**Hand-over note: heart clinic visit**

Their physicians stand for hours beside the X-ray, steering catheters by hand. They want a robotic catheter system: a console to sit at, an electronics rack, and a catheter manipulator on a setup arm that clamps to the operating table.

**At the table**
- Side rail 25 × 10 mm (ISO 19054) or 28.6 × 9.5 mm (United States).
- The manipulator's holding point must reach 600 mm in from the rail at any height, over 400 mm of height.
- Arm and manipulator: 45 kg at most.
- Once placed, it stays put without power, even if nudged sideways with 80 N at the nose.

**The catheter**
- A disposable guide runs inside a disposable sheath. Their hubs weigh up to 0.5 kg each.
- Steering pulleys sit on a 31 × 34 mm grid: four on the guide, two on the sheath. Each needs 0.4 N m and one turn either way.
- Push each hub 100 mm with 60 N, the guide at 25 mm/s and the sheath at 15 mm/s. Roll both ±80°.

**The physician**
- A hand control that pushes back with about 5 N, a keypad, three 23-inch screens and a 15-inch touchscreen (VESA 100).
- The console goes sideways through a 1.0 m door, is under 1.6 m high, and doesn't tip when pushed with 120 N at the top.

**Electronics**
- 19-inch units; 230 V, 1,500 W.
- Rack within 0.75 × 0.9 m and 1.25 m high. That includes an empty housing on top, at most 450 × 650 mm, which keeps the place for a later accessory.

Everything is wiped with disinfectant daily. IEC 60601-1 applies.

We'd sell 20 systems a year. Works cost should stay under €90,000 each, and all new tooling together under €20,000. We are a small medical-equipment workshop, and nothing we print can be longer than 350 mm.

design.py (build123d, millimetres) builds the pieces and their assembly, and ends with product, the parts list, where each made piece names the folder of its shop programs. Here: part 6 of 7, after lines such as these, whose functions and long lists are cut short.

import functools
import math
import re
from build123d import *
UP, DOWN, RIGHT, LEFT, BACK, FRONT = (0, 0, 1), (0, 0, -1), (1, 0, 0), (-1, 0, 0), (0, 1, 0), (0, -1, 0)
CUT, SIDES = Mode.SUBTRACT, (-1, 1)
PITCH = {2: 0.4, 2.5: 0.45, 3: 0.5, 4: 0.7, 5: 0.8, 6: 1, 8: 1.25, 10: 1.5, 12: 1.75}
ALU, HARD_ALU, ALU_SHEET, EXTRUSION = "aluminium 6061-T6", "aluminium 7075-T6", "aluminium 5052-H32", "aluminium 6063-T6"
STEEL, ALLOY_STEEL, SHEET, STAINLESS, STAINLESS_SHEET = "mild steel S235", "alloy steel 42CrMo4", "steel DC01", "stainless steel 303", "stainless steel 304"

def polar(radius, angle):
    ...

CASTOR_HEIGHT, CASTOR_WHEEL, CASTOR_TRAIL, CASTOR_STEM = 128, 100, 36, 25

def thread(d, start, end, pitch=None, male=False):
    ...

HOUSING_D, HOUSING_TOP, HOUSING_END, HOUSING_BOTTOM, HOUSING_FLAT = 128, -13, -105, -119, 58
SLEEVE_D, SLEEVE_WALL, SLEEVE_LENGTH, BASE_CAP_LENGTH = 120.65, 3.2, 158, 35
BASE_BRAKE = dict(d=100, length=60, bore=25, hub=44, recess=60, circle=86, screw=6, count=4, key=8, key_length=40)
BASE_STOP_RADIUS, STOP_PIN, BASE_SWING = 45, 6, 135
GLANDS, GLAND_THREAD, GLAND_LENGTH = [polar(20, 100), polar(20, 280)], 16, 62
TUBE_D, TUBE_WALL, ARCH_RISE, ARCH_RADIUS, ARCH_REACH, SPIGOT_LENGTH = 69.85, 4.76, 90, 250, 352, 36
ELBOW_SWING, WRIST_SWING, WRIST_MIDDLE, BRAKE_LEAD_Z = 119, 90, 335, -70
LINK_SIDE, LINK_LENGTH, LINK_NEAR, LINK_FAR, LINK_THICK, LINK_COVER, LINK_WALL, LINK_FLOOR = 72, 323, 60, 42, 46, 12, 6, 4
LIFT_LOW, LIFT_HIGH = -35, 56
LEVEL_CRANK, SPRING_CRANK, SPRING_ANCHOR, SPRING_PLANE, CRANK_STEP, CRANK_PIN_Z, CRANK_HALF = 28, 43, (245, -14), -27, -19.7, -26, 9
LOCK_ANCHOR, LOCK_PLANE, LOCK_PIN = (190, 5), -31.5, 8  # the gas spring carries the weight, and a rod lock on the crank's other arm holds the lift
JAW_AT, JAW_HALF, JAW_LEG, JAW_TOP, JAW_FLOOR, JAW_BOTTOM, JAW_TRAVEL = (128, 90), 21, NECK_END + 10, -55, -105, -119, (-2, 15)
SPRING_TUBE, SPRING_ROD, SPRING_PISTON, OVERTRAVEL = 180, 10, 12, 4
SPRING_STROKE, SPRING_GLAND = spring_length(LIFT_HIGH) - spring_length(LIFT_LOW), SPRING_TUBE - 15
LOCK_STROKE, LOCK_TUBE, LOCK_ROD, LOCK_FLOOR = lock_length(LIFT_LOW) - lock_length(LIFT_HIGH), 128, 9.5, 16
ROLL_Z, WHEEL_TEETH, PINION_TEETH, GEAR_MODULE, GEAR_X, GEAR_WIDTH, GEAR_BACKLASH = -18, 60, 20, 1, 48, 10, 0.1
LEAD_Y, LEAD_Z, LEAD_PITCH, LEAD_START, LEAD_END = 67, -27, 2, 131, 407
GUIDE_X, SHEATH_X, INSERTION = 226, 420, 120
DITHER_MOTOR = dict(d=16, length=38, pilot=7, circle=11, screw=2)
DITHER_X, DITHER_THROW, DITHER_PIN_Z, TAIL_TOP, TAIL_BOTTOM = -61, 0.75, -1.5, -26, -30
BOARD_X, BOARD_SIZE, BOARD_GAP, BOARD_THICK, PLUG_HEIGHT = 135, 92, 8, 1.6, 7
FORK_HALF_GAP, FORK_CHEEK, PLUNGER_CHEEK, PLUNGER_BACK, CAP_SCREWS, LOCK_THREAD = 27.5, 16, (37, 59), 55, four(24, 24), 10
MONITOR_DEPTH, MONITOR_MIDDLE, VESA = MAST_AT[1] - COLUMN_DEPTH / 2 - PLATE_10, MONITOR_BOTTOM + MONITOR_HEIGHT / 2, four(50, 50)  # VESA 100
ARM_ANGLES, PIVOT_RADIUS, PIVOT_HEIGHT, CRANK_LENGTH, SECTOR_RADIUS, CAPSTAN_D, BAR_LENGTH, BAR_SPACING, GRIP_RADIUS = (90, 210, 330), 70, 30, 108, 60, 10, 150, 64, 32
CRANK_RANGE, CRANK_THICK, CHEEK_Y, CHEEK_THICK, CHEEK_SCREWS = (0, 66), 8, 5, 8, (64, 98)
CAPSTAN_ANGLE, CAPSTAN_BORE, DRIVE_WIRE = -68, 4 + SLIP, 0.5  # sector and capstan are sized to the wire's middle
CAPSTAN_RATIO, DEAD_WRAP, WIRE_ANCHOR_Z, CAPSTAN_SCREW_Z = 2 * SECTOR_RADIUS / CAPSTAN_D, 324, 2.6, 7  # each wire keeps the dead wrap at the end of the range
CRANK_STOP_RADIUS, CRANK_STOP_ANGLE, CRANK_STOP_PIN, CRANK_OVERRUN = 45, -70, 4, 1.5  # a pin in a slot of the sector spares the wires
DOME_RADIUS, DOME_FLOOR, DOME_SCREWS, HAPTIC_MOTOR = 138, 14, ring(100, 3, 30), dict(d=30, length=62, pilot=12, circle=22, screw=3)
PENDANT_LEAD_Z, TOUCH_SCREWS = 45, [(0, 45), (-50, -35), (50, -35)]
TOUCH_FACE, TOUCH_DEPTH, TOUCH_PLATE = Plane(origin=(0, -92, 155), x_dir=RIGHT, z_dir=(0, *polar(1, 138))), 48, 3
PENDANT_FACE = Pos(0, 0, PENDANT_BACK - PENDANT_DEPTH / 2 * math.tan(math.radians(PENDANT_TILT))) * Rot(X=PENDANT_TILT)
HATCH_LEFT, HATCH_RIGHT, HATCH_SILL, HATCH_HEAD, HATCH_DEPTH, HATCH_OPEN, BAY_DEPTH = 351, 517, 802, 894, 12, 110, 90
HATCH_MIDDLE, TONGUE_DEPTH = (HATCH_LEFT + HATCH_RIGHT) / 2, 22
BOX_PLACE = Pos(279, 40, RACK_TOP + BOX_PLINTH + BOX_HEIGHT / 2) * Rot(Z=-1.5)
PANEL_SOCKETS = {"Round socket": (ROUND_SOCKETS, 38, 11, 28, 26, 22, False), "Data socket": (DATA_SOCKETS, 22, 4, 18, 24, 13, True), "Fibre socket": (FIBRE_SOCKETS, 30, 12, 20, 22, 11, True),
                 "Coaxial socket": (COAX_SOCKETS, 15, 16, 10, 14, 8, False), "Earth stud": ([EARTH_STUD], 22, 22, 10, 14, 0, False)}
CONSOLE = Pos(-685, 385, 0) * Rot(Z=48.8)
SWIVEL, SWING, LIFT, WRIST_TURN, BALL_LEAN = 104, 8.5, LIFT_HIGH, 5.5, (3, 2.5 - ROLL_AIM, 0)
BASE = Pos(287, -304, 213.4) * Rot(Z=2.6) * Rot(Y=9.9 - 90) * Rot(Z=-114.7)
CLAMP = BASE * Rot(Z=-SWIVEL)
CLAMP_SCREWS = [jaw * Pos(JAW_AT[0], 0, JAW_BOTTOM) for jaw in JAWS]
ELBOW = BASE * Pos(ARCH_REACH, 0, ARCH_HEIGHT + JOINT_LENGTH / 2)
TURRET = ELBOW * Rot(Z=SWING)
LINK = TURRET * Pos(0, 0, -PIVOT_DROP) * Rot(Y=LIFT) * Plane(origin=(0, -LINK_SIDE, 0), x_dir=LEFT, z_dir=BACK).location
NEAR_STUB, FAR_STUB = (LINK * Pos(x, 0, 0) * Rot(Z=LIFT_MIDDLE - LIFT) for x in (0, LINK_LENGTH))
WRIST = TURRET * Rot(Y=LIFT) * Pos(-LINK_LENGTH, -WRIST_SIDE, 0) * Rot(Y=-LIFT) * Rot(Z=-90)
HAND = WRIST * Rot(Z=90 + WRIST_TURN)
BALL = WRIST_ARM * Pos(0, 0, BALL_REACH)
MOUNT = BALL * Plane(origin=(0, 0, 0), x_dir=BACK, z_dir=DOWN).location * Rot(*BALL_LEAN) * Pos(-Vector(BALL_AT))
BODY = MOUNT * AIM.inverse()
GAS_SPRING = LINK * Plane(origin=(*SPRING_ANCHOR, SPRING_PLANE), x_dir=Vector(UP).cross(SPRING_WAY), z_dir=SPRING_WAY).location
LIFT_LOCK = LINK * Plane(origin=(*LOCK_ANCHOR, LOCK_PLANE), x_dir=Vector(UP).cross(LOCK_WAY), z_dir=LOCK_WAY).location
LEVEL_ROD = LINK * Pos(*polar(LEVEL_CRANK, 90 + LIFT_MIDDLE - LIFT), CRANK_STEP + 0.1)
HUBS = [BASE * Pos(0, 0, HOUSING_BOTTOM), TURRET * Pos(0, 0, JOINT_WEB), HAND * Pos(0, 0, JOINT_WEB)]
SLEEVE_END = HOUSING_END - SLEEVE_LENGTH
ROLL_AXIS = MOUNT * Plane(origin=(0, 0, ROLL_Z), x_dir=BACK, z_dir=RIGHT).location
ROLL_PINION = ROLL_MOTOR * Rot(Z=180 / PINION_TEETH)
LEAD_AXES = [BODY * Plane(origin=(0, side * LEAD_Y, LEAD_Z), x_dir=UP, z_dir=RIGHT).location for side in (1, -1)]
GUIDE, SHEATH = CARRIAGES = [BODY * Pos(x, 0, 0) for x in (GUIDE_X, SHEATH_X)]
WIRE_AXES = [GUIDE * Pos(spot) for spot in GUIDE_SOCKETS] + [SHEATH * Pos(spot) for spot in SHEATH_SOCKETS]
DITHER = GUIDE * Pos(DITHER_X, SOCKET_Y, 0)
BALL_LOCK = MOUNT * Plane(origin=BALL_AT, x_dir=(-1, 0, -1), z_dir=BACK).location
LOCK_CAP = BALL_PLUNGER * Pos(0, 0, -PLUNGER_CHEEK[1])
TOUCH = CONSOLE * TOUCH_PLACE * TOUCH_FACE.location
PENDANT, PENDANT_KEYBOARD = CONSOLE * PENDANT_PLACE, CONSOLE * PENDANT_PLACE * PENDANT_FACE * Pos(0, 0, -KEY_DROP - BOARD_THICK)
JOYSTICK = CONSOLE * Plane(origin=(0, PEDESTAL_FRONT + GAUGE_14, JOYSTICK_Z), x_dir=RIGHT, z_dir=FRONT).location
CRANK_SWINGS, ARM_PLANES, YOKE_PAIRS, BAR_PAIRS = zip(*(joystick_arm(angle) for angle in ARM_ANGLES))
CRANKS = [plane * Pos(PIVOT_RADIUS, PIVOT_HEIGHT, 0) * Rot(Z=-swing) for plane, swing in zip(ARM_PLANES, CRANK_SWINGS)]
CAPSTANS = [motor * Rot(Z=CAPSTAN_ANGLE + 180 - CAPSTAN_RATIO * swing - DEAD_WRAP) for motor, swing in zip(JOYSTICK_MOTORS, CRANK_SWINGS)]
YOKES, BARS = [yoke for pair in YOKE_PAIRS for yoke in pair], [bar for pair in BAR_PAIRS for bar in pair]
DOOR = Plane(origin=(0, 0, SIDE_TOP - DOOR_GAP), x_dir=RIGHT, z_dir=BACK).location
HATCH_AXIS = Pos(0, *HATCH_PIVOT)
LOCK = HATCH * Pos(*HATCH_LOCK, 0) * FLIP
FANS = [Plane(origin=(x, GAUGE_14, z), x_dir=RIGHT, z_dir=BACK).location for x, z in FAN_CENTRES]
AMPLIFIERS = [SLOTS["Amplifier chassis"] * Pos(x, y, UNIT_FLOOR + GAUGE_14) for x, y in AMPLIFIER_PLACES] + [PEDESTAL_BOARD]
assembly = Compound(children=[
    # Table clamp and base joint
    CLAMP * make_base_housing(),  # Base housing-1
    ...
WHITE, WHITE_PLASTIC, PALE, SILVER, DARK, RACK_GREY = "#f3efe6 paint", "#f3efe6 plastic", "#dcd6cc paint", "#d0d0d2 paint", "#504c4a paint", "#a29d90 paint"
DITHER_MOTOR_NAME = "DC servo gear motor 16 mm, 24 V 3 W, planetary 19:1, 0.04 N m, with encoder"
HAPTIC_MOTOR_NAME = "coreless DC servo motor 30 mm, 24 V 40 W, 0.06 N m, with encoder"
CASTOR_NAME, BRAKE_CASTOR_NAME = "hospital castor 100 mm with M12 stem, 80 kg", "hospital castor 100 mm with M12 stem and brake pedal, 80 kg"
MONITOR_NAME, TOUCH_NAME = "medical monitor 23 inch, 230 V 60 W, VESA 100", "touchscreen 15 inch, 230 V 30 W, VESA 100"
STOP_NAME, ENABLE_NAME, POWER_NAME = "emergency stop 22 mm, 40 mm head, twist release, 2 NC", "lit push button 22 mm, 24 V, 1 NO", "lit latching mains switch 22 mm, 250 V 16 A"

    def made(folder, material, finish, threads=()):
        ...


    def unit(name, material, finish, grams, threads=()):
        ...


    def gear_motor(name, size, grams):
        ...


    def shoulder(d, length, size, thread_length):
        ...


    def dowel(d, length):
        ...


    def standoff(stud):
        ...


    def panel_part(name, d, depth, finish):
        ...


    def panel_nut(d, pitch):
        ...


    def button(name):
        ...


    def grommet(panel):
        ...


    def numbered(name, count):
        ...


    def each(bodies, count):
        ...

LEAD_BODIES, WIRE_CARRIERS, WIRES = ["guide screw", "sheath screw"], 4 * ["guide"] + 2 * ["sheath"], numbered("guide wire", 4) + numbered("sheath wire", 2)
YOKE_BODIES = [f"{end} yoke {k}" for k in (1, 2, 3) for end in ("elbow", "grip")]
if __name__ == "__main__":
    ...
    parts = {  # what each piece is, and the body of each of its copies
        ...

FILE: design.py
        "Dither motor": (gear_motor(DITHER_MOTOR_NAME, DITHER_MOTOR, 42), ["guide"]),
        "Dither motor shaft": (unit(DITHER_MOTOR_NAME, "steel", "steel", 1.3), ["eccentric"]),
        "Dither motor screw, thread lock": ({"bought": "ISO4762 M2x6"}, 2 * ["guide"]),
        "Eccentric": (made("eccentric", STAINLESS, "stainless steel"), ["eccentric"]),
        "Eccentric set screw, thread lock": ({"bought": "ISO4026 M2.5x3"}, ["eccentric"]),
        "Dither slide": (made("dither_slide", "acetal (POM)", "#77706a plastic"), ["dither slide"]),
        "Slide pin": ({"bought": "ISO2338 3x36"}, 2 * ["guide"]),
        "Load cell": (unit("bending beam load cell 10 N, half bridge, 5 V", "aluminium", "aluminium", 6), 2 * ["dither slide"]),
        "Load cell screw": ({"bought": "ISO4762 M2.5x8"}, 4 * ["dither slide"]),
        "Manipulator board": (made("manipulator_board", "FR4", "green plastic"), ["manipulator"]),
        "Board standoff": (standoff(6), 4 * ["manipulator"]),
        "Board screw": ({"bought": "ISO7380 M3x6"}, 4 * ["manipulator"]),
        "Deck": (made("deck", STAINLESS_SHEET, "#8f8884 paint"), ["manipulator"]),
        "Deck end screw": ({"bought": "ISO7380 M3x8"}, 2 * ["manipulator"]),
        "Left shell": (made("left_shell", "PA12", WHITE), ["manipulator"]),
        "Right shell": (made("right_shell", "PA12", WHITE), ["manipulator"]),
        "Nose shell": (made("nose_shell", "PA12", WHITE), ["manipulator"]),
        "Nose cap": (made("nose_cap", "PA12", "#dcdcd8 paint"), ["manipulator"]),
        "Shell screw": ({"bought": "ISO4762 M4x12"}, 10 * ["manipulator"]),
        "Nose screw": ({"bought": "ISO4762 M3x12"}, 2 * ["manipulator"]),
        "Deck screw": ({"bought": "ISO4762 M3x10"}, 2 * ["manipulator"]),
        "Deck hold screw": ({"bought": "ISO4762 M3x8"}, 2 * ["manipulator"]),
        "Deck nut": ({"bought": "CLINCH M3"}, 2 * ["manipulator"]),
        "Lead holder": (made("lead_holder", "PA12", "#77706a plastic"), ["manipulator"]),
        "Holder screw": ({"bought": "TAPPING 2.9x13"}, ["manipulator"]),
        "Arm plug": (unit("round push-pull plug, 30 poles, 3.5 A, with bend guard", "brass", "chrome", 90), 2 * ["frame"]),
        "Castor head": (unit(CASTOR_NAME, "steel", "zinc steel", 130, [thread(12, (0, 0, 0), (0, 0, CASTOR_STEM), male=True)]), 4 * ["frame"]),
        "Castor fork": (unit(CASTOR_NAME, "steel", "#a9a49c paint", 190), 4 * ["frame"]),
        "Castor wheel": (unit(CASTOR_NAME, "PP", "#5e5a56 plastic", 110), 4 * ["frame"]),
        "Castor tyre": (unit(CASTOR_NAME, "rubber", "#9a948e rubber", 130), 4 * ["frame"]),
        "Brake castor head": (unit(BRAKE_CASTOR_NAME, "steel", "zinc steel", 130, [thread(12, (0, 0, 0), (0, 0, CASTOR_STEM), male=True)]), 4 * ["frame"]),
        "Brake castor fork": (unit(BRAKE_CASTOR_NAME, "steel", "#a9a49c paint", 260), 4 * ["frame"]),
        "Brake castor wheel": (unit(BRAKE_CASTOR_NAME, "PP", "#5e5a56 plastic", 110), 4 * ["frame"]),
        "Brake castor tyre": (unit(BRAKE_CASTOR_NAME, "rubber", "#9a948e rubber", 130), 4 * ["frame"]),
        "Castor nut": ({"bought": "ISO4032 M12"}, 4 * ["frame"]),
        "Base frame": (made("base_frame", STEEL, "black paint"), ["frame"]),
        "Base cover": (made("base_cover", "ABS", "#4d4e4c plastic"), ["frame"]),
        "Cover post": (made("cover_post", "ABS", "#4d4e4c plastic"), 4 * ["frame"]),
        "Cover screw": ({"bought": "TAPPING 4.8x32"}, 4 * ["frame"]),
        "Column": (made("column", EXTRUSION, DARK), 2 * ["frame"]),
        "Mast": (made("mast", EXTRUSION, DARK), 2 * ["frame"]),
        "Foot screw": ({"bought": "ISO4762 M8x40"}, 8 * ["frame"]),
        "Trim strip": (made("trim_strip", "ABS", "black plastic"), 2 * ["frame"]),
        "Mast cap": (made("mast_cap", ALU_SHEET, DARK), 2 * ["frame"]),
        "Mast cap screw": ({"bought": "ISO7380 M8x16"}, 4 * ["frame"]),
        "Left desk bearer": (made("left_desk_bearer", STEEL, DARK), ["frame"]),
        "Right desk bearer": (made("right_desk_bearer", STEEL, DARK), ["frame"]),
        "Column screw": ({"bought": "ISO4762 M8x25"}, 4 * ["frame"]),
        "Bearer screw": ({"bought": "ISO7380 M6x16"}, 4 * ["frame"]),
        "Desk": (made("desk", "compact laminate (HPL)", "#3c3d3c plastic"), ["frame"]),
        "Desk top": (made("desk_top", "ABS", "#a8a9a8 plastic"), ["frame"]),
        "Desk screw": ({"bought": "TAPPING 4.8x22"}, 10 * ["frame"]),
        "Wrist rail": (made("wrist_rail", "compact laminate (HPL)", "#66696a plastic"), ["frame"]),
        "Wrist rail screw": ({"bought": "TAPPING 4.8x42"}, 4 * ["frame"]),
        "Desk post": (made("desk_post", STAINLESS, "stainless steel"), 3 * ["frame"]),
        "Desk post screw": ({"bought": "ISO7380 M5x40"}, 3 * ["frame"]),
        "Pedestal": (made("pedestal", SHEET, DARK), ["frame"]),
        "Pedestal screw": ({"bought": "ISO7380 M6x12"}, 6 * ["frame"]),
        "Pedestal back": (made("pedestal_back", SHEET, DARK), ["frame"]),
        "Pedestal back screw": ({"bought": "ISO7380 M4x6"}, 6 * ["frame"]),
        "Pedestal grommet": (grommet(2), 6 * ["frame"]),
        "Pedestal socket": (panel_part("round push-pull socket, 30 poles, 3.5 A", 28, 26, "chrome"), ["frame"]),
        "Pedestal inlet": (panel_part("locking mains inlet 250 V 16 A with breaker", 28, 26, "black plastic"), ["frame"]),
        "Pedestal socket nut": (panel_nut(28, 1), 2 * ["frame"]),
        "Video socket": (panel_part("duplex fibre feed-through with dust cap", 20, 22, "#b8483a plastic"), 2 * ["frame"]),
        "Video socket nut": (panel_nut(20, 1), 2 * ["frame"]),
        "Video receiver": (unit("fibre receiver for four screens and USB, 230 V 15 W", "aluminium", "black paint", 650), ["frame"]),
        "Receiver screw": ({"bought": "ISO4762 M4x6"}, 2 * ["frame"]),
        "Receiver nut": ({"bought": "CLINCH M4"}, 2 * ["frame"]),
        "Pedestal back nut": ({"bought": "CLINCH M4"}, 6 * ["frame"]),
        "Pedestal cap": (made("pedestal_cap", "ABS", "#4d4e4c plastic"), ["frame"]),
        "Pedestal cap screw": ({"bought": "TAPPING 4.2x13"}, 2 * ["frame"]),
        "Monitor beam": (made("monitor_beam", ALU_SHEET, DARK), ["frame"]),
        "Beam screw": ({"bought": "ISO4762 M6x20"}, 4 * ["frame"]),
        "Monitor": (unit(MONITOR_NAME, "ABS", "#3a3b3b plastic", 5600, [thread(4, (x, MONITOR_DEPTH, z), (x, MONITOR_DEPTH - 10, z)) for x, z in VESA]), 3 * ["frame"]),
        "Monitor screen": (unit(MONITOR_NAME, "glass", "#101214 plastic", 700), 3 * ["frame"]),
        "Monitor screw": ({"bought": "ISO4762 M4x16"}, 12 * ["frame"]),
        "Left visor": (made("left_visor", EXTRUSION, SILVER), ["frame"]),
        "Middle visor": (made("middle_visor", EXTRUSION, SILVER), ["frame"]),
        "Right visor": (made("right_visor", EXTRUSION, SILVER), ["frame"]),
        "Visor spacer": (unit("aluminium spacer 4.3 x 10 x 40", "aluminium", "aluminium", 7), 6 * ["frame"]),
        "Visor screw": ({"bought": "ISO4762 M4x55"}, 6 * ["frame"]),
        "Visor cap": (made("visor_cap", "ABS", "#d0d0d2 plastic"), 2 * ["frame"]),
        "Desk stand": (unit("tilting desk stand, VESA 100", "ABS", "#38393a plastic", 1300, [thread(5, (x, y, 0), (x, y, 10)) for x, y in TOUCH_SCREWS]), ["frame"]),
        "Touchscreen": (unit(TOUCH_NAME, "ABS", "#38393a plastic", 2900, [thread(4, (x, y, -TOUCH_DEPTH), (x, y, 10 - TOUCH_DEPTH)) for x, y in VESA]), ["frame"]),
        "Touchscreen glass": (unit(TOUCH_NAME, "glass", "#5b7887 plastic", 300), ["frame"]),
        "Touchscreen screw": ({"bought": "ISO4762 M4x10"}, 4 * ["frame"]),
        "Desk stand screw": ({"bought": "ISO7380 M5x35"}, 3 * ["frame"]),
        "Pendant shell": (made("pendant_shell", "PA12", "#77787a paint"), ["frame"]),
        "Pendant lead bush": (unit("strain relief bush 6 x 9 x 3", "TPE", "#8a8882 rubber", 0.3), ["frame"]),
        "Pendant wrist rest": (made("pendant_wrist_rest", "PA12", "#77787a paint"), ["frame"]),
        "Pendant floor": (made("pendant_floor", SHEET, DARK), ["frame"]),
        "Pendant floor screw": ({"bought": "TAPPING 2.9x9.5"}, 6 * ["frame"]),
        "Pendant foot": ({"bought": "FOOT 10x3"}, 4 * ["frame"]),
        "Key mat": (made("key_mat", "silicone", "#b9b7ae rubber"), ["frame"]),
        "Key board": (made("key_board", "FR4", "green plastic"), ["frame"]),
        "Key board screw": ({"bought": "TAPPING 2.9x6.5"}, 8 * ["frame"]),
        "Trackball": (unit("sealed trackball module 25 mm, 5 V, for board mounting", "ABS", "black plastic", 40), ["frame"]),
        "Joystick plate": (made("joystick_plate", STEEL, "zinc steel"), ["frame"]),
        "Joystick face": (made("joystick_face", ALU, "#8e8d8a paint"), ["frame"]),
        "Face screw": ({"bought": "ISO4762 M3x10"}, 5 * ["frame"]),
        "Joystick dome": (made("joystick_dome", "ABS", "#bdb9b0 paint"), ["frame"]),
        "Dome screw": ({"bought": "TAPPING 2.9x13"}, 3 * ["frame"]),
        "Joystick cheek": (made("joystick_cheek", ALU, "black anodised aluminium"), 3 * ["frame"]),
        "Cheek screw": ({"bought": "ISO4762 M4x12"}, 6 * ["frame"]),
        "Joystick motor": (gear_motor(HAPTIC_MOTOR_NAME, HAPTIC_MOTOR, 250), 3 * ["frame"]),
        "Joystick motor shaft": (unit(HAPTIC_MOTOR_NAME, "steel", "steel", 2.8), numbered("capstan", 3)),
        "Joystick motor screw": ({"bought": "ISO4762 M3x10"}, 6 * ["frame"]),
        "Capstan": (made("capstan", "brass C360", "brass"), numbered("capstan", 3)),
        "Capstan set screw, thread lock": ({"bought": "ISO4026 M2.5x3"}, numbered("capstan", 3)),
        "Joystick arm": (made("joystick_arm", ALU, "black anodised aluminium"), numbered("crank", 3)),
        "Wire screw, thread lock": ({"bought": "ISO7380 M3x6"}, each(numbered("crank", 3), 2)),
        "Arm pivot": (shoulder(6, 10, 5, 7), 3 * ["frame"]),
        "Arm stop pin": (dowel(CRANK_STOP_PIN, 16), 3 * ["frame"]),
        "Pivot washer": (unit("bearing shim 6.1 x 7.2 x 1", "stainless steel", "stainless steel", 0.1), 6 * ["frame"]),
        "Pivot bearing outer": (unit("flanged miniature ball bearing MF106ZZ, 6 x 10 x 3", "bearing steel", "ground steel", 0.6), each(numbered("crank", 3), 2)),
        "Pivot bearing inner": (unit("flanged miniature ball bearing MF106ZZ, 6 x 10 x 3", "bearing steel", "ground steel", 0.3), 6 * ["frame"]),
        "Yoke bush": (unit("steel-backed PTFE bush 6 x 8 x 8", "steel", "steel", 1.2), [body for k in (1, 2, 3) for body in (f"crank {k}", "grip")]),
        "Bar bush": (unit("steel-backed PTFE bush 4 x 5.5 x 4", "steel", "steel", 0.3), each(numbered("bar", 6), 2)),
        "Yoke": (made("yoke", STAINLESS, "stainless steel"), YOKE_BODIES),
        "Yoke clip": ({"bought": "DIN6799 5"}, YOKE_BODIES),
        "Joystick bar": (made("joystick_bar", ALU, "black anodised aluminium"), numbered("bar", 6)),
        "Bar screw": (shoulder(4, 5, 3, 4), each(YOKE_BODIES, 2)),
        "Grip plate": (made("grip_plate", ALU, "black anodised aluminium"), ["grip"]),
        "Grip ball": (unit("ball grip 40 with neck and push button 24 V, M6", "bakelite", "#3a3b3b plastic", 45, [thread(6, (0, 0, 0), (0, 0, 14))]), ["grip"]),
        "Grip screw, thread lock": ({"bought": "ISO7380 M6x25"}, ["grip"]),
        "Stop button body": (button(STOP_NAME), ["frame"]),
        "Stop button head": (unit(STOP_NAME, "PA6", "#e0402c plastic", 12), ["frame"]),
        "Enable button body": (button(ENABLE_NAME), ["frame"]),
        "Enable button head": (unit(ENABLE_NAME, "PC", "#9fa89a plastic", 4), ["frame"]),
        "Button nut": (panel_nut(22, 1.5), 3 * ["frame"]),
        "Rack floor": (made("rack_floor", STEEL, RACK_GREY), ["frame"]),
        "Left rack side": (made("left_rack_side", SHEET, RACK_GREY), ["frame"]),
        "Right rack side": (made("right_rack_side", SHEET, RACK_GREY), ["frame"]),
        "Rack lid": (made("rack_lid", SHEET, RACK_GREY), ["frame"]),
        "Left rack rail": (made("left_rack_rail", SHEET, RACK_GREY), 2 * ["frame"]),
        "Right rack rail": (made("right_rack_rail", SHEET, RACK_GREY), 2 * ["frame"]),
        "Runner": (made("runner", SHEET, RACK_GREY), 10 * ["frame"]),
        "Rack back": (made("rack_back", SHEET, RACK_GREY), ["frame"]),
        "Rack back screw": ({"bought": "ISO7380 M4x6"}, 6 * ["frame"]),
        "Rack back nut": ({"bought": "CLINCH M4"}, 6 * ["frame"]),
        "Mains inlet": (panel_part("locking mains inlet 250 V 16 A with breaker", 28, 26, "black plastic"), ["frame"]),
        "Console socket": (panel_part("round push-pull socket, 30 poles, 3.5 A", 28, 26, "chrome"), ["frame"]),
        "Console outlet": (panel_part("locking mains outlet 250 V 16 A", 28, 26, "black plastic"), ["frame"]),
        "Back socket nut": (panel_nut(28, 1), 3 * ["frame"]),
        "Earth screw": ({"bought": "ISO7380 M4x12"}, 3 * ["frame"]),
        "Earth nut": ({"bought": "ISO4032 M4"}, 3 * ["frame"]),
        "Rack door": (made("rack_door", SHEET, RACK_GREY), ["frame"]),
        "Door knob": (unit("captive knurled screw M4 x 26", "steel", "black plastic", 9, [thread(4, (0, 0, -14), (0, 0, -26), male=True)]), 2 * ["frame"]),
        "Door knob nut": ({"bought": "CLINCH M4"}, 2 * ["frame"]),
        "Door spacer": (unit("steel weld spacer 4.3 x 16 x 19", "steel", "steel", 28), 2 * ["frame"]),
        "Door leaf": (unit("lift-off hinge 44 mm, for a side face", "zinc", "chrome", 25), 2 * ["frame"]),
        "Frame leaf": (unit("lift-off hinge 44 mm, for a side face", "zinc", "chrome", 28), 2 * ["frame"]),
        "Hinge screw": ({"bought": "ISO7380 M4x8"}, 8 * ["frame"]),
        "Hinge nut": ({"bought": "CLINCH M4"}, 8 * ["frame"]),
        "Recess": (made("recess", SHEET, RACK_GREY), ["frame"]),
        "Recess frame": (made("recess_frame", SHEET, RACK_GREY), ["frame"]),
        "Round socket": (panel_part("round push-pull socket, 30 poles, 3.5 A", 28, 26, "chrome"), 3 * ["frame"]),
        "Round socket nut": (panel_nut(28, 1), 3 * ["frame"]),
        "Data socket": (panel_part("RJ45 feed-through socket", 18, 24, "#55524e plastic"), 4 * ["frame"]),
        "Data socket nut": (panel_nut(18, 1), 4 * ["frame"]),
        "Fibre socket": (panel_part("duplex fibre feed-through with dust cap", 20, 22, "#b8483a plastic"), 2 * ["frame"]),
        "Fibre socket nut": (panel_nut(20, 1), 2 * ["frame"]),
        "Coaxial socket": (panel_part("BNC feed-through socket", 10, 14, "chrome"), 3 * ["frame"]),
        "Earth stud": (panel_part("equipotential earth stud DIN 42801", 10, 14, "chrome"), ["frame"]),
        "Small socket nut": (panel_nut(10, 1), 4 * ["frame"]),
        "Cable comb": (made("cable_comb", "PA12", "black plastic"), ["frame"]),
        "Comb screw": ({"bought": "TAPPING 2.9x9.5"}, 2 * ["frame"]),
        "Loop plug": (unit("round push-pull plug, 30 poles, with the stop loop bridged", "PA6", "black plastic", 40), ["frame"]),
        "Hatch bay": (made("hatch_bay", SHEET, RACK_GREY), ["frame"]),
        "Hatch": (made("hatch", SHEET, RACK_GREY), ["hatch"]),
        "Hatch pivot": (shoulder(4, 3, 3, 6), 2 * ["frame"]),
        "Hatch pivot nut": ({"bought": "ISO4032 M3"}, 2 * ["frame"]),
        "Hatch stop": ({"bought": "ISO4762 M4x5"}, ["frame"]),
        "Hatch stop nut": ({"bought": "CLINCH M4"}, ["frame"]),
        "Hatch lock": (unit("cam lock 16 mm with key", "zinc", "chrome", 22, [thread(16, (0, 0, 0), (0, 0, -17), 1, True)]), ["hatch"]),
        "Lock barrel": (unit("cam lock 16 mm with key", "zinc", "chrome", 23, [thread(4, (0, 0, -TONGUE_DEPTH - 1.8), (0, 0, 7.2 - TONGUE_DEPTH))]), ["hatch lock"]),
        "Hatch lock nut": (panel_nut(16, 1), ["hatch"]),
        "Lock tongue": (unit("cam lock tongue 34 mm", "steel", "zinc steel", 8), ["hatch lock"]),
        "Tongue washer": (unit("large washer ISO 7093 4.3 x 12 x 1", "steel", "zinc steel", 0.8), ["hatch lock"]),
        "Tongue screw": ({"bought": "ISO7380 M4x8"}, ["hatch lock"]),
        "Fan shroud": (made("fan_shroud", SHEET, RACK_GREY), 2 * ["frame"]),
        "Fan": (unit("fan 92 x 25, 24 V 7 W, 130 m3/h", "PBT-GF30", "black plastic", 95), 2 * ["frame"]),
        "Fan screw": ({"bought": "ISO4762 M4x30"}, 8 * ["frame"]),
        "Fan nut": ({"bought": "CLINCH M4"}, 8 * ["frame"]),
        "Air filter": (unit("filter mat 504 x 144 x 8 with self-adhesive rim", "foam", "black rubber", 18), ["frame"]),
        "Power button body": (button(POWER_NAME), ["frame"]),
        "Power button head": (unit(POWER_NAME, "PC", "#f07a28 plastic", 4), ["frame"]),
        "Transformer": (unit("medical isolation transformer 230 V, 2000 VA", "steel", "black plastic", 19000), ["frame"]),
        "Transformer screw": ({"bought": "ISO4762 M6x10"}, 4 * ["frame"]),
        "Transformer nut": ({"bought": "CLINCH M6"}, 4 * ["frame"]),
        "Motor supply": (unit("enclosed power supply 230 V to 24 V, 20 A", "aluminium", "aluminium", 1300), ["frame"]),
        "Safety relay": (unit("two-channel safety relay 24 V with stop, enabling and interlock inputs; contactors for motors, 25 A, and brakes, 6 A with suppressors", "PA6", "#d8b820 plastic", 900), ["frame"]),
        "Fuse box": (unit("distribution box with 6 fused outlets 230 V and 8 fused outlets 24 V", "PC", "#c8c8c4 plastic", 700), ["frame"]),
        "Brake supply": (unit("enclosed power supply 230 V to 24 V, 10 A", "aluminium", "aluminium", 900), ["frame"]),
        "Supply screw": ({"bought": "ISO4762 M4x8"}, 8 * ["frame"]),
        "Supply nut": ({"bought": "CLINCH M4"}, 8 * ["frame"]),
        "Battery backup": (unit("19 inch uninterruptible supply, 2 units, 230 V 1500 VA", "steel", "black paint", 24000), ["frame"]),
        "Video unit": (unit("19 inch video switcher with fibre transmitter, 1 unit, 230 V 40 W", "steel", "black paint", 3500), ["frame"]),
        "Control computer": (unit("19 inch real-time computer with motion controller, 4 units, 230 V 250 W", "steel", "black paint", 15000), ["frame"]),
        "Workstation computer": (unit("19 inch workstation computer, 4 units, 230 V 350 W", "steel", "black paint", 16000), ["frame"]),
        "Unit screw": ({"bought": "ISO7380 M5x10"}, 16 * ["frame"]),
        "Rail nut": ({"bought": "CLINCH M5"}, 20 * ["frame"]),
        "Chassis panel": (made("chassis_panel", ALU_SHEET, "aluminium"), ["frame"]),
        "Chassis tray": (made("chassis_tray", ALU_SHEET, "aluminium"), ["frame"]),
        "Chassis screw": ({"bought": "ISO7380 M4x8"}, 2 * ["frame"]),
        "Chassis nut": ({"bought": "CLINCH M4"}, 2 * ["frame"]),
        "Chassis panel screw": ({"bought": "ISO7380 M5x10"}, 4 * ["frame"]),
        "Chassis grommet": (grommet(3), 3 * ["frame"]),
        "Amplifier board": (made("amplifier_board", "FR4", "green plastic"), 5 * ["frame"]),
        "Amplifier standoff": ({"bought": "STANDOFF M3x10"}, 20 * ["frame"]),
        "Amplifier screw": ({"bought": "ISO7380 M3x6"}, 20 * ["frame"]),
        "Box wrap": (made("box_wrap", ALU_SHEET, WHITE), 2 * ["frame"]),
        "Box end": (made("box_end", "ABS", WHITE_PLASTIC), 2 * ["frame"]),
        "Box plinth": (made("box_plinth", "ABS", "#6a6a68 plastic"), ["frame"]),
    }
    body_of = {f"{name}-{k + 1}": body for name, (_, bodies) in parts.items() for k, body in enumerate(bodies)}
    place_of = {name: copy.location for name, copy in zip(body_of, assembly.children)}

    def at(place, x=0, y=0, z=0):
        return [round(v, 4) for v in (place * Pos(x, y, z)).position]

    def toward(place, way=UP):
        return [round(v, 6) for v in (place * Pos(way)).position - place.position]

    def copies(*names, share=(0, 1)):
        """The copies of these pieces, or the k-th of n equal shares of each; a copy's name stands for itself."""
        k, n = share
        every = [[name] if name in body_of else [f"{name}-{i + 1}" for i in range(len(parts[name][1]))] for name in names]
        return [copy for some in every for copy in (some if len(some) == 1 else some[k * len(some) // n:(k + 1) * len(some) // n])]

    def put(name, way=UP, travel=60, share=(0, 1)):
        """Each copy comes from that side of its own frame; those with the same way share a step."""
        steps = {}
        for copy in copies(name, share=share):
            steps.setdefault(tuple(round(v, 4) for v in toward(place_of[copy], way)), []).append(copy)
        return [{"put": some, "from": toward(place_of[some[0]], way), "travel": travel} for some in steps.values()]

    def together(names, way=UP, travel=60, share=(0, 1)):
        """The parts of one bought unit."""
        some = copies(*names, share=share)
        return [{"put": some, "from": toward(place_of[some[0]], way), "travel": travel}]

    def bearing(kind, number, way=UP, travel=60):
        return together([f"{kind} bearing outer-{number}", f"{kind} bearing inner-{number}"], way, travel)

    def along(some, place, *moves):
        return [{"put": some, "path": [toward(place, move) for move in moves]}]

    def first(*names, share=(0, 1)):
        return [{"put": copies(*names, share=share)}]

    def group(name, steps, place, *moves):
        return [{"group": name, "steps": steps}, *along([f"@{name}"], place, *moves)]

    def join(how, name, *others):
        """Each copy with its counterpart among the others, taken in equal shares."""
        some, partners = copies(name), copies(*others)
        return [[some[k * len(some) // max(len(some), len(partners))], partners[k * len(partners) // max(len(some), len(partners))], how] for k in range(max(len(some), len(partners)))]

    def joint(name, kind, on, moves, place, span=None, way=UP, **more):
        return {"name": name, "type": kind, "on": on, "moves": moves, "at": at(place), "axis": toward(place, way)} | ({"range": [round(v, 3) for v in span]} if span else {}) | more

    def pin(one, other, place):
        return {"between": [one, other], "at": at(place), "axis": toward(place)}

    def braked_joint(k):
        """Elbow (0) or wrist (1): bearings, shaft, brake and cap."""
        half = (k, 2)
        return [*bearing("Joint", 2 * k + 1, DOWN, 80), *bearing("Joint", 2 * k + 2, DOWN),
                *group(f"joint shaft {k + 1}", [*first("Joint shaft", share=half), *put(("Turret dowel", "Wrist dowel")[k])], HUBS[k + 1], (0, 0, 90)),
              *along(copies("Joint key", share=half), HUBS[k + 1], (4, 0, 0), (0, 0, -40)),
                *together(["Joint brake", "Joint brake hub"], DOWN, share=half), *put("Joint brake screw", share=half), *put("Joint washer", share=half),
                      *put("Joint shaft screw, thread lock", share=half),
                *put("Brake lead bush", UP, 20, half), *put("Joint cap", DOWN, share=half), *put("Joint cap screw", share=half)]

    def carriage_steps(name, wires):
        steps = first(name)
        for k in wires:
            one = (k, len(WIRES))
            drive = [*first("Wire motor", "Wire motor shaft", share=one), *put("Socket", share=one), *put("Socket set screw, thread lock", share=one), *bearing("Socket", 2 * k + 1),
                  *bearing("Socket", 2 * k + 2)]
            steps += [*group(f"{WIRES[k]} drive", drive, BODY, (0, 0, -60)), *put("Wire motor screw", share=one)]
        return steps

    def insertion_steps(k):
        half, axis = (k, 2), LEAD_AXES[k]
        return [*along(copies("Lead screw", "Lead nut", share=half), axis, (0, 0, -230 if k == 0 else -30), (90, 0, 0)), *along(copies("Nut screw", share=half)[:1], axis, (0, 0, -14), (60, 0, 0)),
                *along(copies("Nut screw", share=half)[1:], axis, (0, 0, -14), (60, 0, 0)),
                *group(f"end block {k + 1}", [*first("End block", share=half), *bearing("Screw", 2 * k + 2, DOWN)], axis, (0, 0, 60)),
                *group(f"drive block {k + 1}", [*first("Drive block", share=half), *bearing("Screw", 2 * k + 1)], axis, (0, 0, -25), (90, 0, 0)), *put("Block screw", share=half),
                *put("Coupling", DOWN, 150, half), *together(["Insertion motor", "Insertion motor shaft"], DOWN, share=half),
                *along(copies("Insertion motor screw", share=half), axis, (0, 0, 11), (60, 0, 0)), *put("Coupling screw, thread lock", share=half)]

    def joystick_drive(k):
        third = (k, 3)
        return [*put("Joystick cheek", BACK, 120, third), *put("Cheek screw", share=third),
              *along(copies("Joystick motor", "Joystick motor shaft", share=third), ARM_PLANES[k], (0, 0, -24), (0, -200, 0)),
                *along(copies("Joystick motor screw", share=third), ARM_PLANES[k], (0, 0, 15), (0, -200, 0)), *along(copies("Capstan", share=third), ARM_PLANES[k], (0, 0, 15), (0, -200, 0)),
                *put("Capstan set screw, thread lock", UP, 8, third),
                *group(f"joystick arm {k + 1}", [*first("Joystick arm", share=third), *put("Wire screw, thread lock", share=third), *bearing("Pivot", 2 * k + 1), *bearing("Pivot", 2 * k + 2),
                                                 *put(f"Yoke bush-{2 * k + 1}")], ARM_PLANES[k], (0, 200, 0)),
                *along(copies("Pivot washer", share=third), ARM_PLANES[k], (0, 200, 0)), *put("Arm pivot", UP, 30, third), *put("Arm stop pin", UP, 20, third)]

    roll_unit = [*first("Roll housing"), *bearing("Roll", 1), *bearing("Roll", 2), *put("Bearing retainer"), *put("Retainer screw"), *put("Trunnion", DOWN, 90),
                 *group("roll wheel", [*first("Roll wheel"), *put("Roll stop pin")], ROLL_AXIS, (0, 0, 60)), *put("Roll lock nut"), *put("Frame dowel"), *put("Diamond pin")]
    roll_drive = [*first("Roll motor plate"), *together(["Roll motor", "Roll motor shaft"], DOWN), *put("Roll motor screw"), *put("Roll pinion"), *put("Pinion set screw, thread lock"),
                  *put("Home sensor-1", DOWN), *put("Sensor nut-1", UP)]

    guide_steps = [*carriage_steps("Guide carriage", range(4)), *together(["Dither motor", "Dither motor shaft"], DOWN), *put("Dither motor screw, thread lock"), *put("Eccentric"),
          *along(copies("Eccentric set screw, thread lock"), DITHER, (8, 0, 0), (0, 0, 60)), *put("Cable post-1", DOWN), *put("Post screw", share=(0, 2))]
    sheath_steps = [*carriage_steps("Sheath carriage", (4, 5)), *put("Carriage buffer"), *put("Cable post-2", DOWN), *put("Post screw", share=(1, 2))]
    frame = [*first("Frame"), *(step for k in (2, 3) for step in (*put(f"Home sensor-{k}", DOWN), *put(f"Sensor nut-{k}", UP))), *put("Flat clip", BACK, 20)]
    mount = [*first("Mount"), *put("Handle", DOWN), *put("Handle pin"), *put("Release grip", UP, 130)]
    manipulator = [
        *roll_unit, *group("roll drive", roll_drive, MOUNT, (60, 0, 0)), *group("frame", frame, MOUNT, (120, 0, 0)), *put("Frame screw", travel=90),
        *put("Guide rail"), *put("Rail screw"), *put("Rail block", RIGHT, 260),
        *group("guide carriage", guide_steps, BODY, (0, 0, 140)), *group("sheath carriage", sheath_steps, BODY, (0, 0, 140)), *put("Carriage screw"),
        *insertion_steps(0), *insertion_steps(1), *put("Board standoff"), *put("Manipulator board", DOWN), *put("Board screw"),
        *group("deck", [*first("Deck"), *put("Deck nut")], BODY, (0, 0, 60)), *put("Deck end screw"), *put("Dither slide"), *along(copies("Slide pin"), BODY, (-45, 0, 0), (0, 0, 60)),
              *put("Guide plate"), *put("Sheath plate"), *put("Plate screw"), *put("Load cell"), *put("Load cell screw"),
        *put("Left shell", BACK, 130), *put("Right shell", FRONT, 130), *group("nose", [*first("Nose shell"), *put("Nose cap", RIGHT)], BODY, (170, 0, 0)),
        *put("Shell screw"), *put("Nose screw"), *put("Deck screw"), *put("Deck hold screw"), *put("Lead holder"), *put("Holder screw"),
        *group("mount", mount, MOUNT, (-30, 0, 0), (0, -200, 0)), *put("Trunnion screw"), *put("Pad pin", DOWN, share=(0, 2)), *along(copies("Ball pad"), MOUNT, (0, -12, 0), (-60, 0, 0)), *put("Pad screw")]
    near_crank = [*first("Elbow stub"), *put("Elbow crank", DOWN), *put("Crank pin-1"), *put("Levelling pin-1"), *along(copies("Gas spring tube", "Gas spring rod"), LINK, (0, 0, -60)),
                  *along(copies("Lift lock tube", "Lift lock rod"), LINK, (0, 0, -60)), *put("Eye screw")]
    link = [*first("Link"), *put("Link grommet"), *put("Pivot bush", share=(0, 2)), *put("Anchor pin"), *put("Lock pin"), *put("Cover dowel"), *group("elbow crank", near_crank, LINK, (0, 0, 60)),
            *put("Anchor spacer"), *put("Lock spacer"),
            *group("wrist crank", [*first("Wrist stub"), *put("Wrist crank"), *put("Crank pin-2"), *put("Levelling pin-2")], LINK, (0, 0, 90)), *put("Levelling rod"), *put("Levelling washer"),
            *group("link cover", [*first("Link cover"), *put("Pivot bush", share=(1, 2))], LINK, (0, 0, 60)), *put("Link screw")]
    wrist = [*first("Wrist housing"), *braked_joint(1), *group("wrist disc", [*first("Wrist disc"), *put("Joint stop pin-2", DOWN)], HAND, (0, 0, 60)),
             *group("wrist arm", [*first("Wrist arm"), *group("ball stud", [*first("Ball stud"), *put("Ball stop pin"), *put("Neck buffer", DOWN)], BALL, (0, 0, 60))], HAND, (0, 0, 60)), *put("Wrist arm screw")]
    jaws = [step for k in (1, 2) for step in group(f"jaw {k}", [*first(f"Clamp jaw-{k}"), *put(f"Clamp screw-{k}", DOWN), *put(f"Jaw pin-{k}")], CLAMP, (0, 0, -60))]
    arm = [
        *first("Base housing"), *bearing("Base", 1, DOWN, 110), *put("Outer spacer", DOWN, 90), *put("Inner spacer", DOWN, 90), *bearing("Base", 2, DOWN),
        *group("base shaft", [*first("Base shaft"), *put("Base stop pin", DOWN)], BASE, (0, 0, 190)), *put("Base key", RIGHT), *together(["Base brake", "Base brake hub"], DOWN, 70),
        *put("Base brake screw", travel=80), *put("Base washer"), *put("Base shaft screw, thread lock"), *put("Base sleeve", DOWN, 100),
        *group("base cap", [*first("Base cap"), *put("Cable gland")], CLAMP, (0, 0, -60)), *put("Sleeve screw"),
        *group("neck", [*first("Clamp neck"), *put("Neck dowel", DOWN, share=(0, 2)), *put("Neck dowel", share=(1, 2))], CLAMP, (60, 0, 0)), *put("Clamp bar", RIGHT), *put("Neck screw", travel=120),
        *jaws, *put("Jaw stop", travel=30),
        *put("Arch flange"), *put("Flange screw", travel=25), *put("Arch"), *put("Arch pin-1", UP, 80), *put("Cable clip", RIGHT),
        *group("elbow", [*first("Elbow housing"), *braked_joint(0)], BASE, (60, 0, 0)), *put("Arch pin-2", UP, 80),
        *group("turret", [*first("Turret"), *put("Joint stop pin-1", DOWN)], TURRET, (0, 0, 60)), *put("Turret screw"), *put("Turret lid"), *put("Turret lid screw"),
        *group("link", link, LINK, (0, 0, -60)), *put("Stub pin-1"), *group("wrist", wrist, LINK, (0, 0, -60)), *put("Stub pin-2"),
        *group("manipulator", manipulator, MOUNT, (0, 9.7, 0), (0, 0, -120)), *put("Ball plunger", DOWN), *put("Disc spring-2"), *put("Disc spring-1", DOWN),
        *group("lock cap", [*first("Lock cap"), *put("Pad pin", share=(1, 2))], LOCK_CAP, (0, 0, -60)), *put("Lock cap screw"), *put("Lock lever", DOWN), *put("Arm plug")]

    def castors(k):
        """Those of the console (0) or of the rack (1)."""
        return [step for kind in ("Castor", "Brake castor") for n in (2 * k, 2 * k + 1) for step in together([f"{kind} {part}" for part in ("head", "fork", "wheel", "tyre")], DOWN, share=(n, 4))]

    def amplifiers(numbers):
        return [step for k in numbers for name, way in (("Amplifier standoff", DOWN), ("Amplifier board", UP), ("Amplifier screw", UP)) for step in put(name, way, share=(k, len(AMPLIFIERS)))]

    def earth(number):
        return [*put(f"Earth screw-{number}"), *put(f"Earth nut-{number}")]

    def monitor_steps(k):
        return [*together(["Monitor", "Monitor screen"], UP, 400, (k, 3)), *put("Monitor screw", share=(k, 3), travel=20)]

    def visor(side, name):
        return group(name.lower(), [*first(name), *put("Visor cap", UP if side > 0 else DOWN, share=((side + 1) // 2, 2))], CONSOLE, (0, 0, 60))

    pedestal = [
        *first("Pedestal"), *put("Joystick face"), *put("Joystick plate", DOWN, 160), *put("Face screw"), *together(["Stop button body", "Stop button head"]),
              *together(["Enable button body", "Enable button head"]),
        *put("Button nut-1"), *put("Button nut-2"), *joystick_drive(0), *joystick_drive(1), *joystick_drive(2), *put("Joystick dome", UP, 170), *put("Dome screw")]
    grip_yokes = [step for k in (2, 4, 6) for step in (*put(f"Yoke bush-{k}"), *put(f"Yoke-{k}", DOWN), *put(f"Yoke clip-{k}", LEFT, 12))]
    linkage = [*(step for k in (1, 3, 5) for step in (*put(f"Yoke-{k}", DOWN), *put(f"Yoke clip-{k}", LEFT, 12))),
               *group("grip", [*first("Grip plate"), *grip_yokes, *put("Grip ball"), *put("Grip screw, thread lock")], JOYSTICK, (0, 0, 100)),
               *(step for k, bar in enumerate(BARS) for step in group(f"bar {k + 1}", [*first(f"Joystick bar-{k + 1}"), *put("Bar bush", share=(k, len(BARS)))], bar, (0, 0, 20))), *put("Bar screw", UP, 20)]
    pendant = [*first("Pendant shell"), *put("Pendant lead bush", DOWN), *group("key board", [*first("Key board"), *put("Trackball"), *put("Key mat")], PENDANT,
          toward(PENDANT_FACE, (0, 0, -12)), (0, 0, -70)), *put("Key board screw"),
               *put("Pendant floor", DOWN), *put("Pendant wrist rest", UP), *put("Pendant floor screw"), *put("Pendant foot", DOWN)]
    screen_screws = [step for k, side in enumerate(SIDES) for step in along(copies("Touchscreen screw", share=(k, 2)), TOUCH, (0, 0, -15), (side * 200, 0, 0))]
    console = [
        *first("Base frame"), *put("Column"), *put("Mast"), *put("Foot screw"), *group("base cover", [*first("Base cover"), *put("Cover post", DOWN, 80)], CONSOLE, (0, 0, 1200)),
              *put("Cover screw"), *castors(0),
        *put("Trim strip", FRONT), *group("pedestal", pedestal, CONSOLE, (0, -200, 0)), *put("Pedestal screw", travel=20),
        *put("Left desk bearer"), *put("Right desk bearer"), *put("Column screw"), *put("Bearer screw"),
        *group("desk", [*first("Desk"), *put("Desk top"), *put("Wrist rail"), *put("Wrist rail screw"), *put("Desk post"), *put("Desk post screw")], CONSOLE, (0, 0, 700)),
        *(step for k, side in enumerate(SIDES) for step in along(copies("Desk screw")[k::2], CONSOLE, (0, 0, -40), (side * 400, 0, 0))),
        *group("touchscreen", [*first("Desk stand"), *together(["Touchscreen", "Touchscreen glass"]), *screen_screws], CONSOLE, (0, 0, 600)), *put("Desk stand screw"), *linkage,
        *group("pedestal back", [*first("Pedestal back"), *put("Pedestal back nut", travel=10), *amplifiers([4]), *put("Pedestal grommet"), *put("Pedestal socket"), *put("Pedestal inlet"),
              *put("Pedestal socket nut"), *put("Video socket-2"), *put("Video socket nut-2"), *put("Receiver nut"), *put("Video receiver"), *put("Receiver screw"), *earth(3)], CONSOLE, (0, 60, 0)), *put("Pedestal back screw"), *put("Pedestal cap"), *put("Pedestal cap screw"),
        *put("Mast cap"), *put("Mast cap screw"), *put("Monitor beam", FRONT), *put("Beam screw"), *monitor_steps(1), *monitor_steps(0), *monitor_steps(2),
        *put("Middle visor"), *visor(-1, "Left visor"), *visor(1, "Right visor"), *put("Visor spacer", BACK), *put("Visor screw", travel=70),
        *group("pendant", pendant, CONSOLE, (0, 0, 20), (0, -200, 20))]
    sockets = [step for name in PANEL_SOCKETS for step in put(name, travel=90)] + [step for name in ("Round", "Data", "Fibre", "Small") for step in put(f"{name} socket nut",
          DOWN if name == "Data" else UP)]
    hatch = [*first("Hatch"), *together(["Hatch lock", "Lock barrel"]), *put("Hatch lock nut"), *put("Lock tongue", DOWN), *put("Tongue washer"), *put("Tongue screw")]
    door = [
        *first("Rack door"), *put("Hinge nut", UP, 10, (0, 2)), *put("Door spacer"), *put("Recess", DOWN), *put("Hatch bay", BACK), *put("Hatch stop nut", travel=10),
        *(step for k in (0, 1) for step in group(f"fan shroud {k + 1}", [*first("Fan shroud", share=(k, 2)), *put("Fan nut", share=(k, 2))], FANS[k], (0, 0, 60))), *put("Recess frame"),
              *sockets, *along(copies("Cable comb"), DOOR, (0, 0, -60)), *put("Comb screw"),
        *put("Hatch stop", travel=20), *group("hatch", hatch, DOOR, (0, 0, -60)), *put("Hatch pivot", travel=20), *put("Hatch pivot nut", travel=10), *put("Fan"), *put("Fan screw"),
              *put("Air filter", DOWN),
        *together(["Power button body", "Power button head"]), *put("Button nut-3")]
    chassis = [*first("Chassis tray"), *put("Chassis nut", travel=10), *amplifiers(range(4)), *put("Chassis panel", FRONT), *put("Chassis screw"), *put("Chassis grommet")]
    rack = [
        *first("Rack floor"), *put("Transformer nut"), *put("Supply nut"), *put("Left rack side", LEFT), *put("Right rack side", RIGHT), *put("Hinge nut", UP, 10, (1, 2)),
              *put("Door knob nut", travel=10), *put("Rack back nut", travel=10),
        *put("Left rack rail", UP, 800), *put("Right rack rail", UP, 800), *put("Runner", RIGHT),
              *(step for k, inward in enumerate((200, -200)) for step in along(copies("Rail nut", share=(k, 2)), Location(), (0, 8, 0), (inward, 8, 0), (inward, -300, 0))),
        *put("Rack lid", DOWN), *earth(2), *castors(1), *put("Castor nut", travel=25),
        *along(copies("Transformer"), Location(), (0, 0, 2), (0, 400, 2)), *put("Transformer screw"),
              *along(copies("Motor supply", "Safety relay", "Fuse box", "Brake supply"), Location(), (0, 0, 2), (0, -400, 2)), *along(copies("Supply screw"), Location(), (0, 0, 130), (0, -400, 130)),
        *put("Battery backup", FRONT, 640), *group("amplifier chassis", chassis, Location(), (0, -480, 0)), *put("Video unit", FRONT, 460), *put("Control computer", FRONT, 640),
              *put("Workstation computer", FRONT, 640),
        *put("Unit screw"), *put("Chassis panel screw"), *group("rack back", [*first("Rack back"), *put("Mains inlet"), *put("Console socket"), *put("Console outlet"),
              *put("Back socket nut"), *put("Video socket-1"), *put("Video socket nut-1"), *earth(1)], Location(), (0, 60, 0)), *put("Rack back screw"),
        *group("door", door, Location(), (0, -120, 0)), *put("Door knob"), *together(["Door leaf", "Frame leaf"], RIGHT), *put("Hinge screw"), *put("Loop plug", FRONT)]
    white_box = [*first("Box end-1"), *along(copies("Box wrap"), BOX_PLACE, (0, 60, 0)), *put("Box end-2", DOWN), *put("Box plinth", DOWN)]

    joints = [
        *(joint(f"clamp jaw {k}", "slide", "frame", f"jaw {k}", place, JAW_TRAVEL, DOWN) for k, place in enumerate(CLAMP_SCREWS, 1)),
        *(joint(f"clamp screw {k}", "hinge", f"jaw {k}", f"clamp screw {k}", place, [-360 * end / PITCH[10] for end in JAW_TRAVEL[::-1]]) for k, place in enumerate(CLAMP_SCREWS, 1)),
        joint("swivel", "hinge", "frame", "arch", BASE, (-BASE_SWING - SWIVEL, BASE_SWING - SWIVEL), holds_by=["Base brake-1", "Base brake hub-1"]),
        joint("swing", "hinge", "arch", "turret", ELBOW, (90 - SWING - ELBOW_SWING, 90 - SWING + ELBOW_SWING), holds_by=["Joint brake-1", "Joint brake hub-1"]),
        joint("lift", "hinge", "turret", "link", LINK, (LIFT_LOW - LIFT, LIFT_HIGH - LIFT), holds_by=["Lift lock tube-1", "Lift lock rod-1"]),
        joint("levelling", "hinge", "link", "wrist", FAR_STUB),
        joint("levelling rod", "hinge", "turret", "levelling rod", LEVEL_ROD),
        joint("spring anchor", "hinge", "link", "spring tube", GAS_SPRING, way=BACK),
        joint("spring stroke", "slide", "spring tube", "spring rod", GAS_SPRING, (-SPRING_STROKE - OVERTRAVEL, OVERTRAVEL)),
        joint("lock anchor", "hinge", "link", "lock tube", LIFT_LOCK, way=BACK),
        joint("lock stroke", "slide", "lock tube", "lock rod", LIFT_LOCK, (-OVERTRAVEL, LOCK_STROKE + OVERTRAVEL)),
        joint("wrist", "hinge", "wrist", "hand", WRIST, [WRIST_MIDDLE - 270 - WRIST_TURN + side * WRIST_SWING for side in SIDES], holds_by=["Joint brake-2", "Joint brake hub-2"]),
        # "lean" turns the fork about the stud and dips the nose, until the ball's stop pin meets the plunger
        joint("ball", "ball", "hand", "mount", BALL_LOCK, holds_by=["Ball plunger-1", "Ball stud-1"], after={"ball lock": -90}) | {"range": {"tilt": [-3, 3], "lean": [-45, 3], "turn": [0, 90]}},
        joint("ball lock", "screw", "mount", "ball lock", BALL_LOCK, (-90, 0), pitch=PITCH[LOCK_THREAD]),
        joint("roll", "hinge", "mount", "manipulator", ROLL_AXIS, (-90, 90)),
        joint("roll rotor", "hinge", "manipulator", "roll rotor", ROLL_PINION, way=DOWN),
        joint("guide insertion", "slide", "manipulator", "guide", GUIDE, (0, INSERTION), RIGHT),
        joint("sheath insertion", "slide", "manipulator", "sheath", SHEATH, (-INSERTION, 0), RIGHT),
        *(joint(body, "hinge", "manipulator", body, axis * Pos(0, 0, LEAD_START)) for body, axis in zip(LEAD_BODIES, LEAD_AXES)),
        *(joint(wire, "hinge", carrier, wire, axis, (-360, 360)) for wire, carrier, axis in zip(WIRES, WIRE_CARRIERS, WIRE_AXES)),
        joint("dither", "hinge", "guide", "eccentric", DITHER),
        joint("dither stroke", "slide", "guide", "dither slide", DITHER, (-DITHER_THROW, DITHER_THROW), RIGHT),
        joint("hatch", "hinge", "frame", "hatch", HATCH_AXIS * Pos(HATCH_MIDDLE, 0, 0), (-HATCH_OPEN, 0), RIGHT, holds_by="hand"),
        joint("hatch lock", "hinge", "hatch", "hatch lock", LOCK, (0, 90), holds_by=["Hatch lock-1", "Lock barrel-1"], after={"hatch": -HATCH_OPEN}),
        joint("grip", "hinge", "grip yoke 1", "grip", YOKES[1])]
    loops = [pin("levelling rod", "wrist", LEVEL_ROD * Pos(LINK_LENGTH, 0, 0)), pin("spring rod", "turret", NEAR_STUB * Pos(0, -SPRING_CRANK, SPRING_PLANE)),
             pin("lock rod", "turret", NEAR_STUB * Pos(0, SPRING_CRANK, LOCK_PLANE))]
    couples = [{"follows": "roll rotor", "drive": "roll", "ratio": WHEEL_TEETH / PINION_TEETH, "between": ["Roll pinion-1", "Roll wheel-1"]},
               *({"follows": f"clamp jaw {k}", "drive": f"clamp screw {k}", "ratio": -PITCH[10] / 360, "between": ["Clamp bar-1", f"Clamp screw-{k}"]} for k in (1, 2)),
               *({"follows": f"{name} screw", "drive": f"{name} insertion", "ratio": -360 / LEAD_PITCH, "between": [f"Lead screw-{k}", f"Lead nut-{k}"], "unit": True} for k,
                     name in ((1, "guide"), (2, "sheath")))]
    for k, (swing, crank, capstan, (elbow_yoke, grip_yoke), bars) in enumerate(zip(CRANK_SWINGS, CRANKS, CAPSTANS, YOKE_PAIRS, BAR_PAIRS), 1):
        joints += [joint(f"joystick {k}", "hinge", "frame", f"crank {k}", crank, [limit - swing for limit in CRANK_RANGE], DOWN),
                   joint(f"capstan {k}", "hinge", "frame", f"capstan {k}", capstan, way=DOWN),
                   joint(f"elbow yoke {k}", "hinge", f"crank {k}", f"elbow yoke {k}", elbow_yoke),
                   *(joint(f"bar {2 * k + n}", "hinge", f"elbow yoke {k}", f"bar {2 * k + n}", bar) for n, bar in zip((-1, 0), bars)),
                   joint(f"grip yoke {k}", "hinge", f"bar {2 * k - 1}", f"grip yoke {k}", bars[0] * Pos(BAR_LENGTH, 0, 0))]
        loops += [pin(f"bar {2 * k}", f"grip yoke {k}", bars[1] * Pos(BAR_LENGTH, 0, 0)), *(pin(f"grip yoke {k}", "grip", grip_yoke * Pos(0, 0, z)) for z in (-3, 3) if k > 1)]
        couples += [{"follows": f"capstan {k}", "drive": f"joystick {k}", "ratio": -CAPSTAN_RATIO, "cable": True}]
    joints.sort(key=lambda j: j["name"] == "grip")

    joins = [
        *join("press", "Base stop pin", "Base shaft"), *join("glue", "Arch", "Arch flange"), *join("glue", "Arch", "Elbow housing"), *join("press", "Arch pin", "Arch"),
              *join("glue", "Cable clip", "Arch"),
        *join("press", "Joint stop pin", "Turret", "Wrist disc"), *join("press", "Stub pin", "Turret", "Wrist housing"), *join("press", "Crank pin", "Elbow crank", "Wrist crank"),
        *join("press", "Turret dowel", "Joint shaft-1"), *join("press", "Wrist dowel", "Joint shaft-2"), *join("press", "Neck dowel", "Clamp neck"), *join("press", "Pivot bush", "Link", "Link cover"),
        *join("press", "Stub pin", "Elbow stub", "Wrist stub"), *join("press", "Crank pin", "Elbow stub", "Wrist stub"), *join("press", "Levelling pin", "Elbow crank", "Wrist crank"),
        *join("press", "Ball stud", "Wrist arm"), *join("press", "Neck buffer", "Ball stud"), *join("press", "Ball stop pin", "Ball stud"), *join("press", "Pad pin", "Mount", "Lock cap"),
        *join("press", "Lock pin", "Link"), *join("press", "Handle pin", "Mount"), *join("press", "Roll stop pin", "Roll wheel"), *join("press", "Frame dowel", "Roll housing"),
        *join("press", "Diamond pin", "Roll housing"), *join("glue", "Flat clip", "Frame"),
        *join("press", "Anchor pin", "Link"), *join("press", "Cover dowel", "Link"), *join("press", "Brake lead bush", "Elbow housing", "Wrist housing"), *join("glue", "Handle", "Mount"),
              *join("press", "Link grommet", "Link"), *join("glue", "Release grip", "Handle"),
        *join("press", "Socket bearing inner", "Socket"), *join("press", "Screw bearing inner", "Lead screw"),
        *join("press", "Screw bearing outer", "Drive block-1", "End block-1", "Drive block-2", "End block-2"), *join("press", "Roll wheel", "Trunnion"),
              *join("press", "Slide pin", "Guide carriage"), *join("glue", "Nose cap", "Nose shell"),
        *join("glue", "Cover post", "Base cover"), *join("glue", "Trim strip", "Column"), *join("glue", "Desk top", "Desk"), *join("snap", "Pedestal grommet", "Pedestal back"),
        *join("glue", "Visor cap", "Left visor", "Right visor"), *join("glue", "Pendant foot", "Pendant floor"), *join("rests", "Pendant foot", "Desk top"), *join("solder", "Trackball", "Key board"),
        *join("press", "Pivot bearing outer", "Joystick arm"), *join("press", "Bar bush", "Joystick bar"), *join("press", "Yoke bush", *(copy for k in (1, 2, 3) for copy in (f"Joystick arm-{k}", "Grip plate"))),
        *join("press", "Arm stop pin", "Joystick cheek"), *join("snap", "Yoke clip", "Yoke"), *join("press", "Jaw pin", "Clamp jaw"),
        *join("weld", "Rack floor", "Left rack side", "Right rack side"), *join("weld", "Rack lid", "Left rack side", "Right rack side"), *join("weld", "Left rack rail", "Left rack side"),
              *join("weld", "Right rack rail", "Right rack side"),
        *(pair for k in (1, 2) for pair in join("weld", "Runner", f"Left rack rail-{k}", f"Right rack rail-{k}")),
        *join("weld", "Door spacer", "Rack door"), *join("weld", "Recess", "Rack door"), *join("weld", "Hatch bay", "Rack door"), *join("weld", "Fan shroud", "Rack door"),
              *join("glue", "Recess frame", "Rack door"), *join("glue", "Air filter", "Rack door"),
        *join("press", "Hinge nut", "Rack door", "Right rack side"), *join("press", "Rack back nut", "Left rack side", "Right rack side"), *join("press", "Door knob nut", "Left rack side"),
        *join("press", "Rail nut", "Left rack rail-1", "Right rack rail-1"), *join("press", "Transformer nut", "Rack floor"), *join("press", "Supply nut", "Rack floor"),
              *join("press", "Fan nut", "Fan shroud"),
        *join("press", "Hatch stop nut", "Hatch bay"), *join("press", "Chassis nut", "Chassis tray"), *join("press", "Amplifier standoff", *4 * ["Chassis tray"], "Pedestal back"),
        *join("press", "Pedestal back nut", "Pedestal back"), *join("press", "Receiver nut", "Pedestal back"), *join("press", "Deck nut", "Deck"), *join("press", "Pendant lead bush", "Pendant shell"),
        *join("snap", "Chassis grommet", "Chassis panel"), *(pair for k in (1, 2) for pair in join("glue", "Box wrap", f"Box end-{k}")), *join("glue", "Box plinth", "Box wrap-2"),
              *join("rests", "Box plinth", "Rack lid"), *join("rests", "Loop plug", "Recess")]

    def cable(d, finish, *stretches):
        """A smooth cable through the points of each stretch: (body, place, point, point, ...)."""
        spots = [(body, Vector(at(place, *point))) for body, place, *points in stretches for point in points]
        chords = [(b - a).normalized() for (_, a), (_, b) in zip(spots, spots[1:])]
        ways = [(a + b).normalized() for a, b in zip([chords[0], *chords], [*chords, chords[-1]])]
        return {"d": d, "finish": finish, "through": [[body, list(spot), [round(v, 4) for v in way]] for (body, spot), way in zip(spots, ways)]}

    def coil(centre, across, up, rise, steps):
        """Points of a coiled cable, six to a turn."""
        return [tuple(Vector(centre) + Vector(across) * math.cos(k * math.pi / 3) + Vector(up) * math.sin(k * math.pi / 3) + Vector(rise) * (k / 6)) for k in steps]

    def on_arch(side, *angles):
        """Points on the outside of the arch's bend, under the clips."""
        return [(ARCH_RADIUS - r, side * 5, ARCH_RISE + z) for r, z in (polar(ARCH_RADIUS + TUBE_D / 2 + 5.5, a) for a in angles)]

    def drive_wire(k, end, side):
        """From its screw at one end of a sector along the rim, and round the capstan to its crimp; it holds the turns that the rest of the range unwinds."""
        meets, wrapped = CAPSTAN_ANGLE + CRANK_SWINGS[k], DEAD_WRAP + CAPSTAN_RATIO * (CRANK_RANGE[1] - CRANK_SWINGS[k] if side > 0 else CRANK_SWINGS[k])
        leaves, steps, edge = side * (WIRE_ANCHOR_Z - wrapped / 600), math.ceil(wrapped / 24), CRANK_THICK / 2 + DRIVE_WIRE / 2
        rim = [(*polar(SECTOR_RADIUS - 1, end), edge + 0.1), *((*polar(SECTOR_RADIUS + 0.1, end + (meets - side * 2 - end) * n / 8), edge + (leaves - edge) * min(n / 6, 1)) for n in range(9))]
        wrap = [(*polar(CAPSTAN_D / 2, -side * wrapped * n / steps), side * WIRE_ANCHOR_Z + (leaves - side * WIRE_ANCHOR_Z) * n / steps) for n in range(steps, -1, -1)]
        return cable(DRIVE_WIRE, "stainless steel", (f"crank {k + 1}", CRANKS[k], *rim), (f"capstan {k + 1}", CAPSTANS[k], *wrap))

    def plugged(body, board, spot, height=PLUG_HEIGHT):
        """The last stretch of a lead, down into its plug on a board."""
        return body, board, (*spot, BOARD_THICK + height + 7), (*spot, BOARD_THICK + height)

    def in_rack(d, finish, *points):
        return cable(d, finish, ("frame", WORLD, *points))

    WORLD, GREY, BLACK, RED, EARTH = Location(), "#8a8882 rubber", "black rubber", "#b03028 rubber", "#7a9a30 rubber"
    GLAND_END, BRAKE_END = SLEEVE_END - BASE_CAP_LENGTH - GLAND_LENGTH, HOUSING_BOTTOM - BASE_BRAKE["length"]
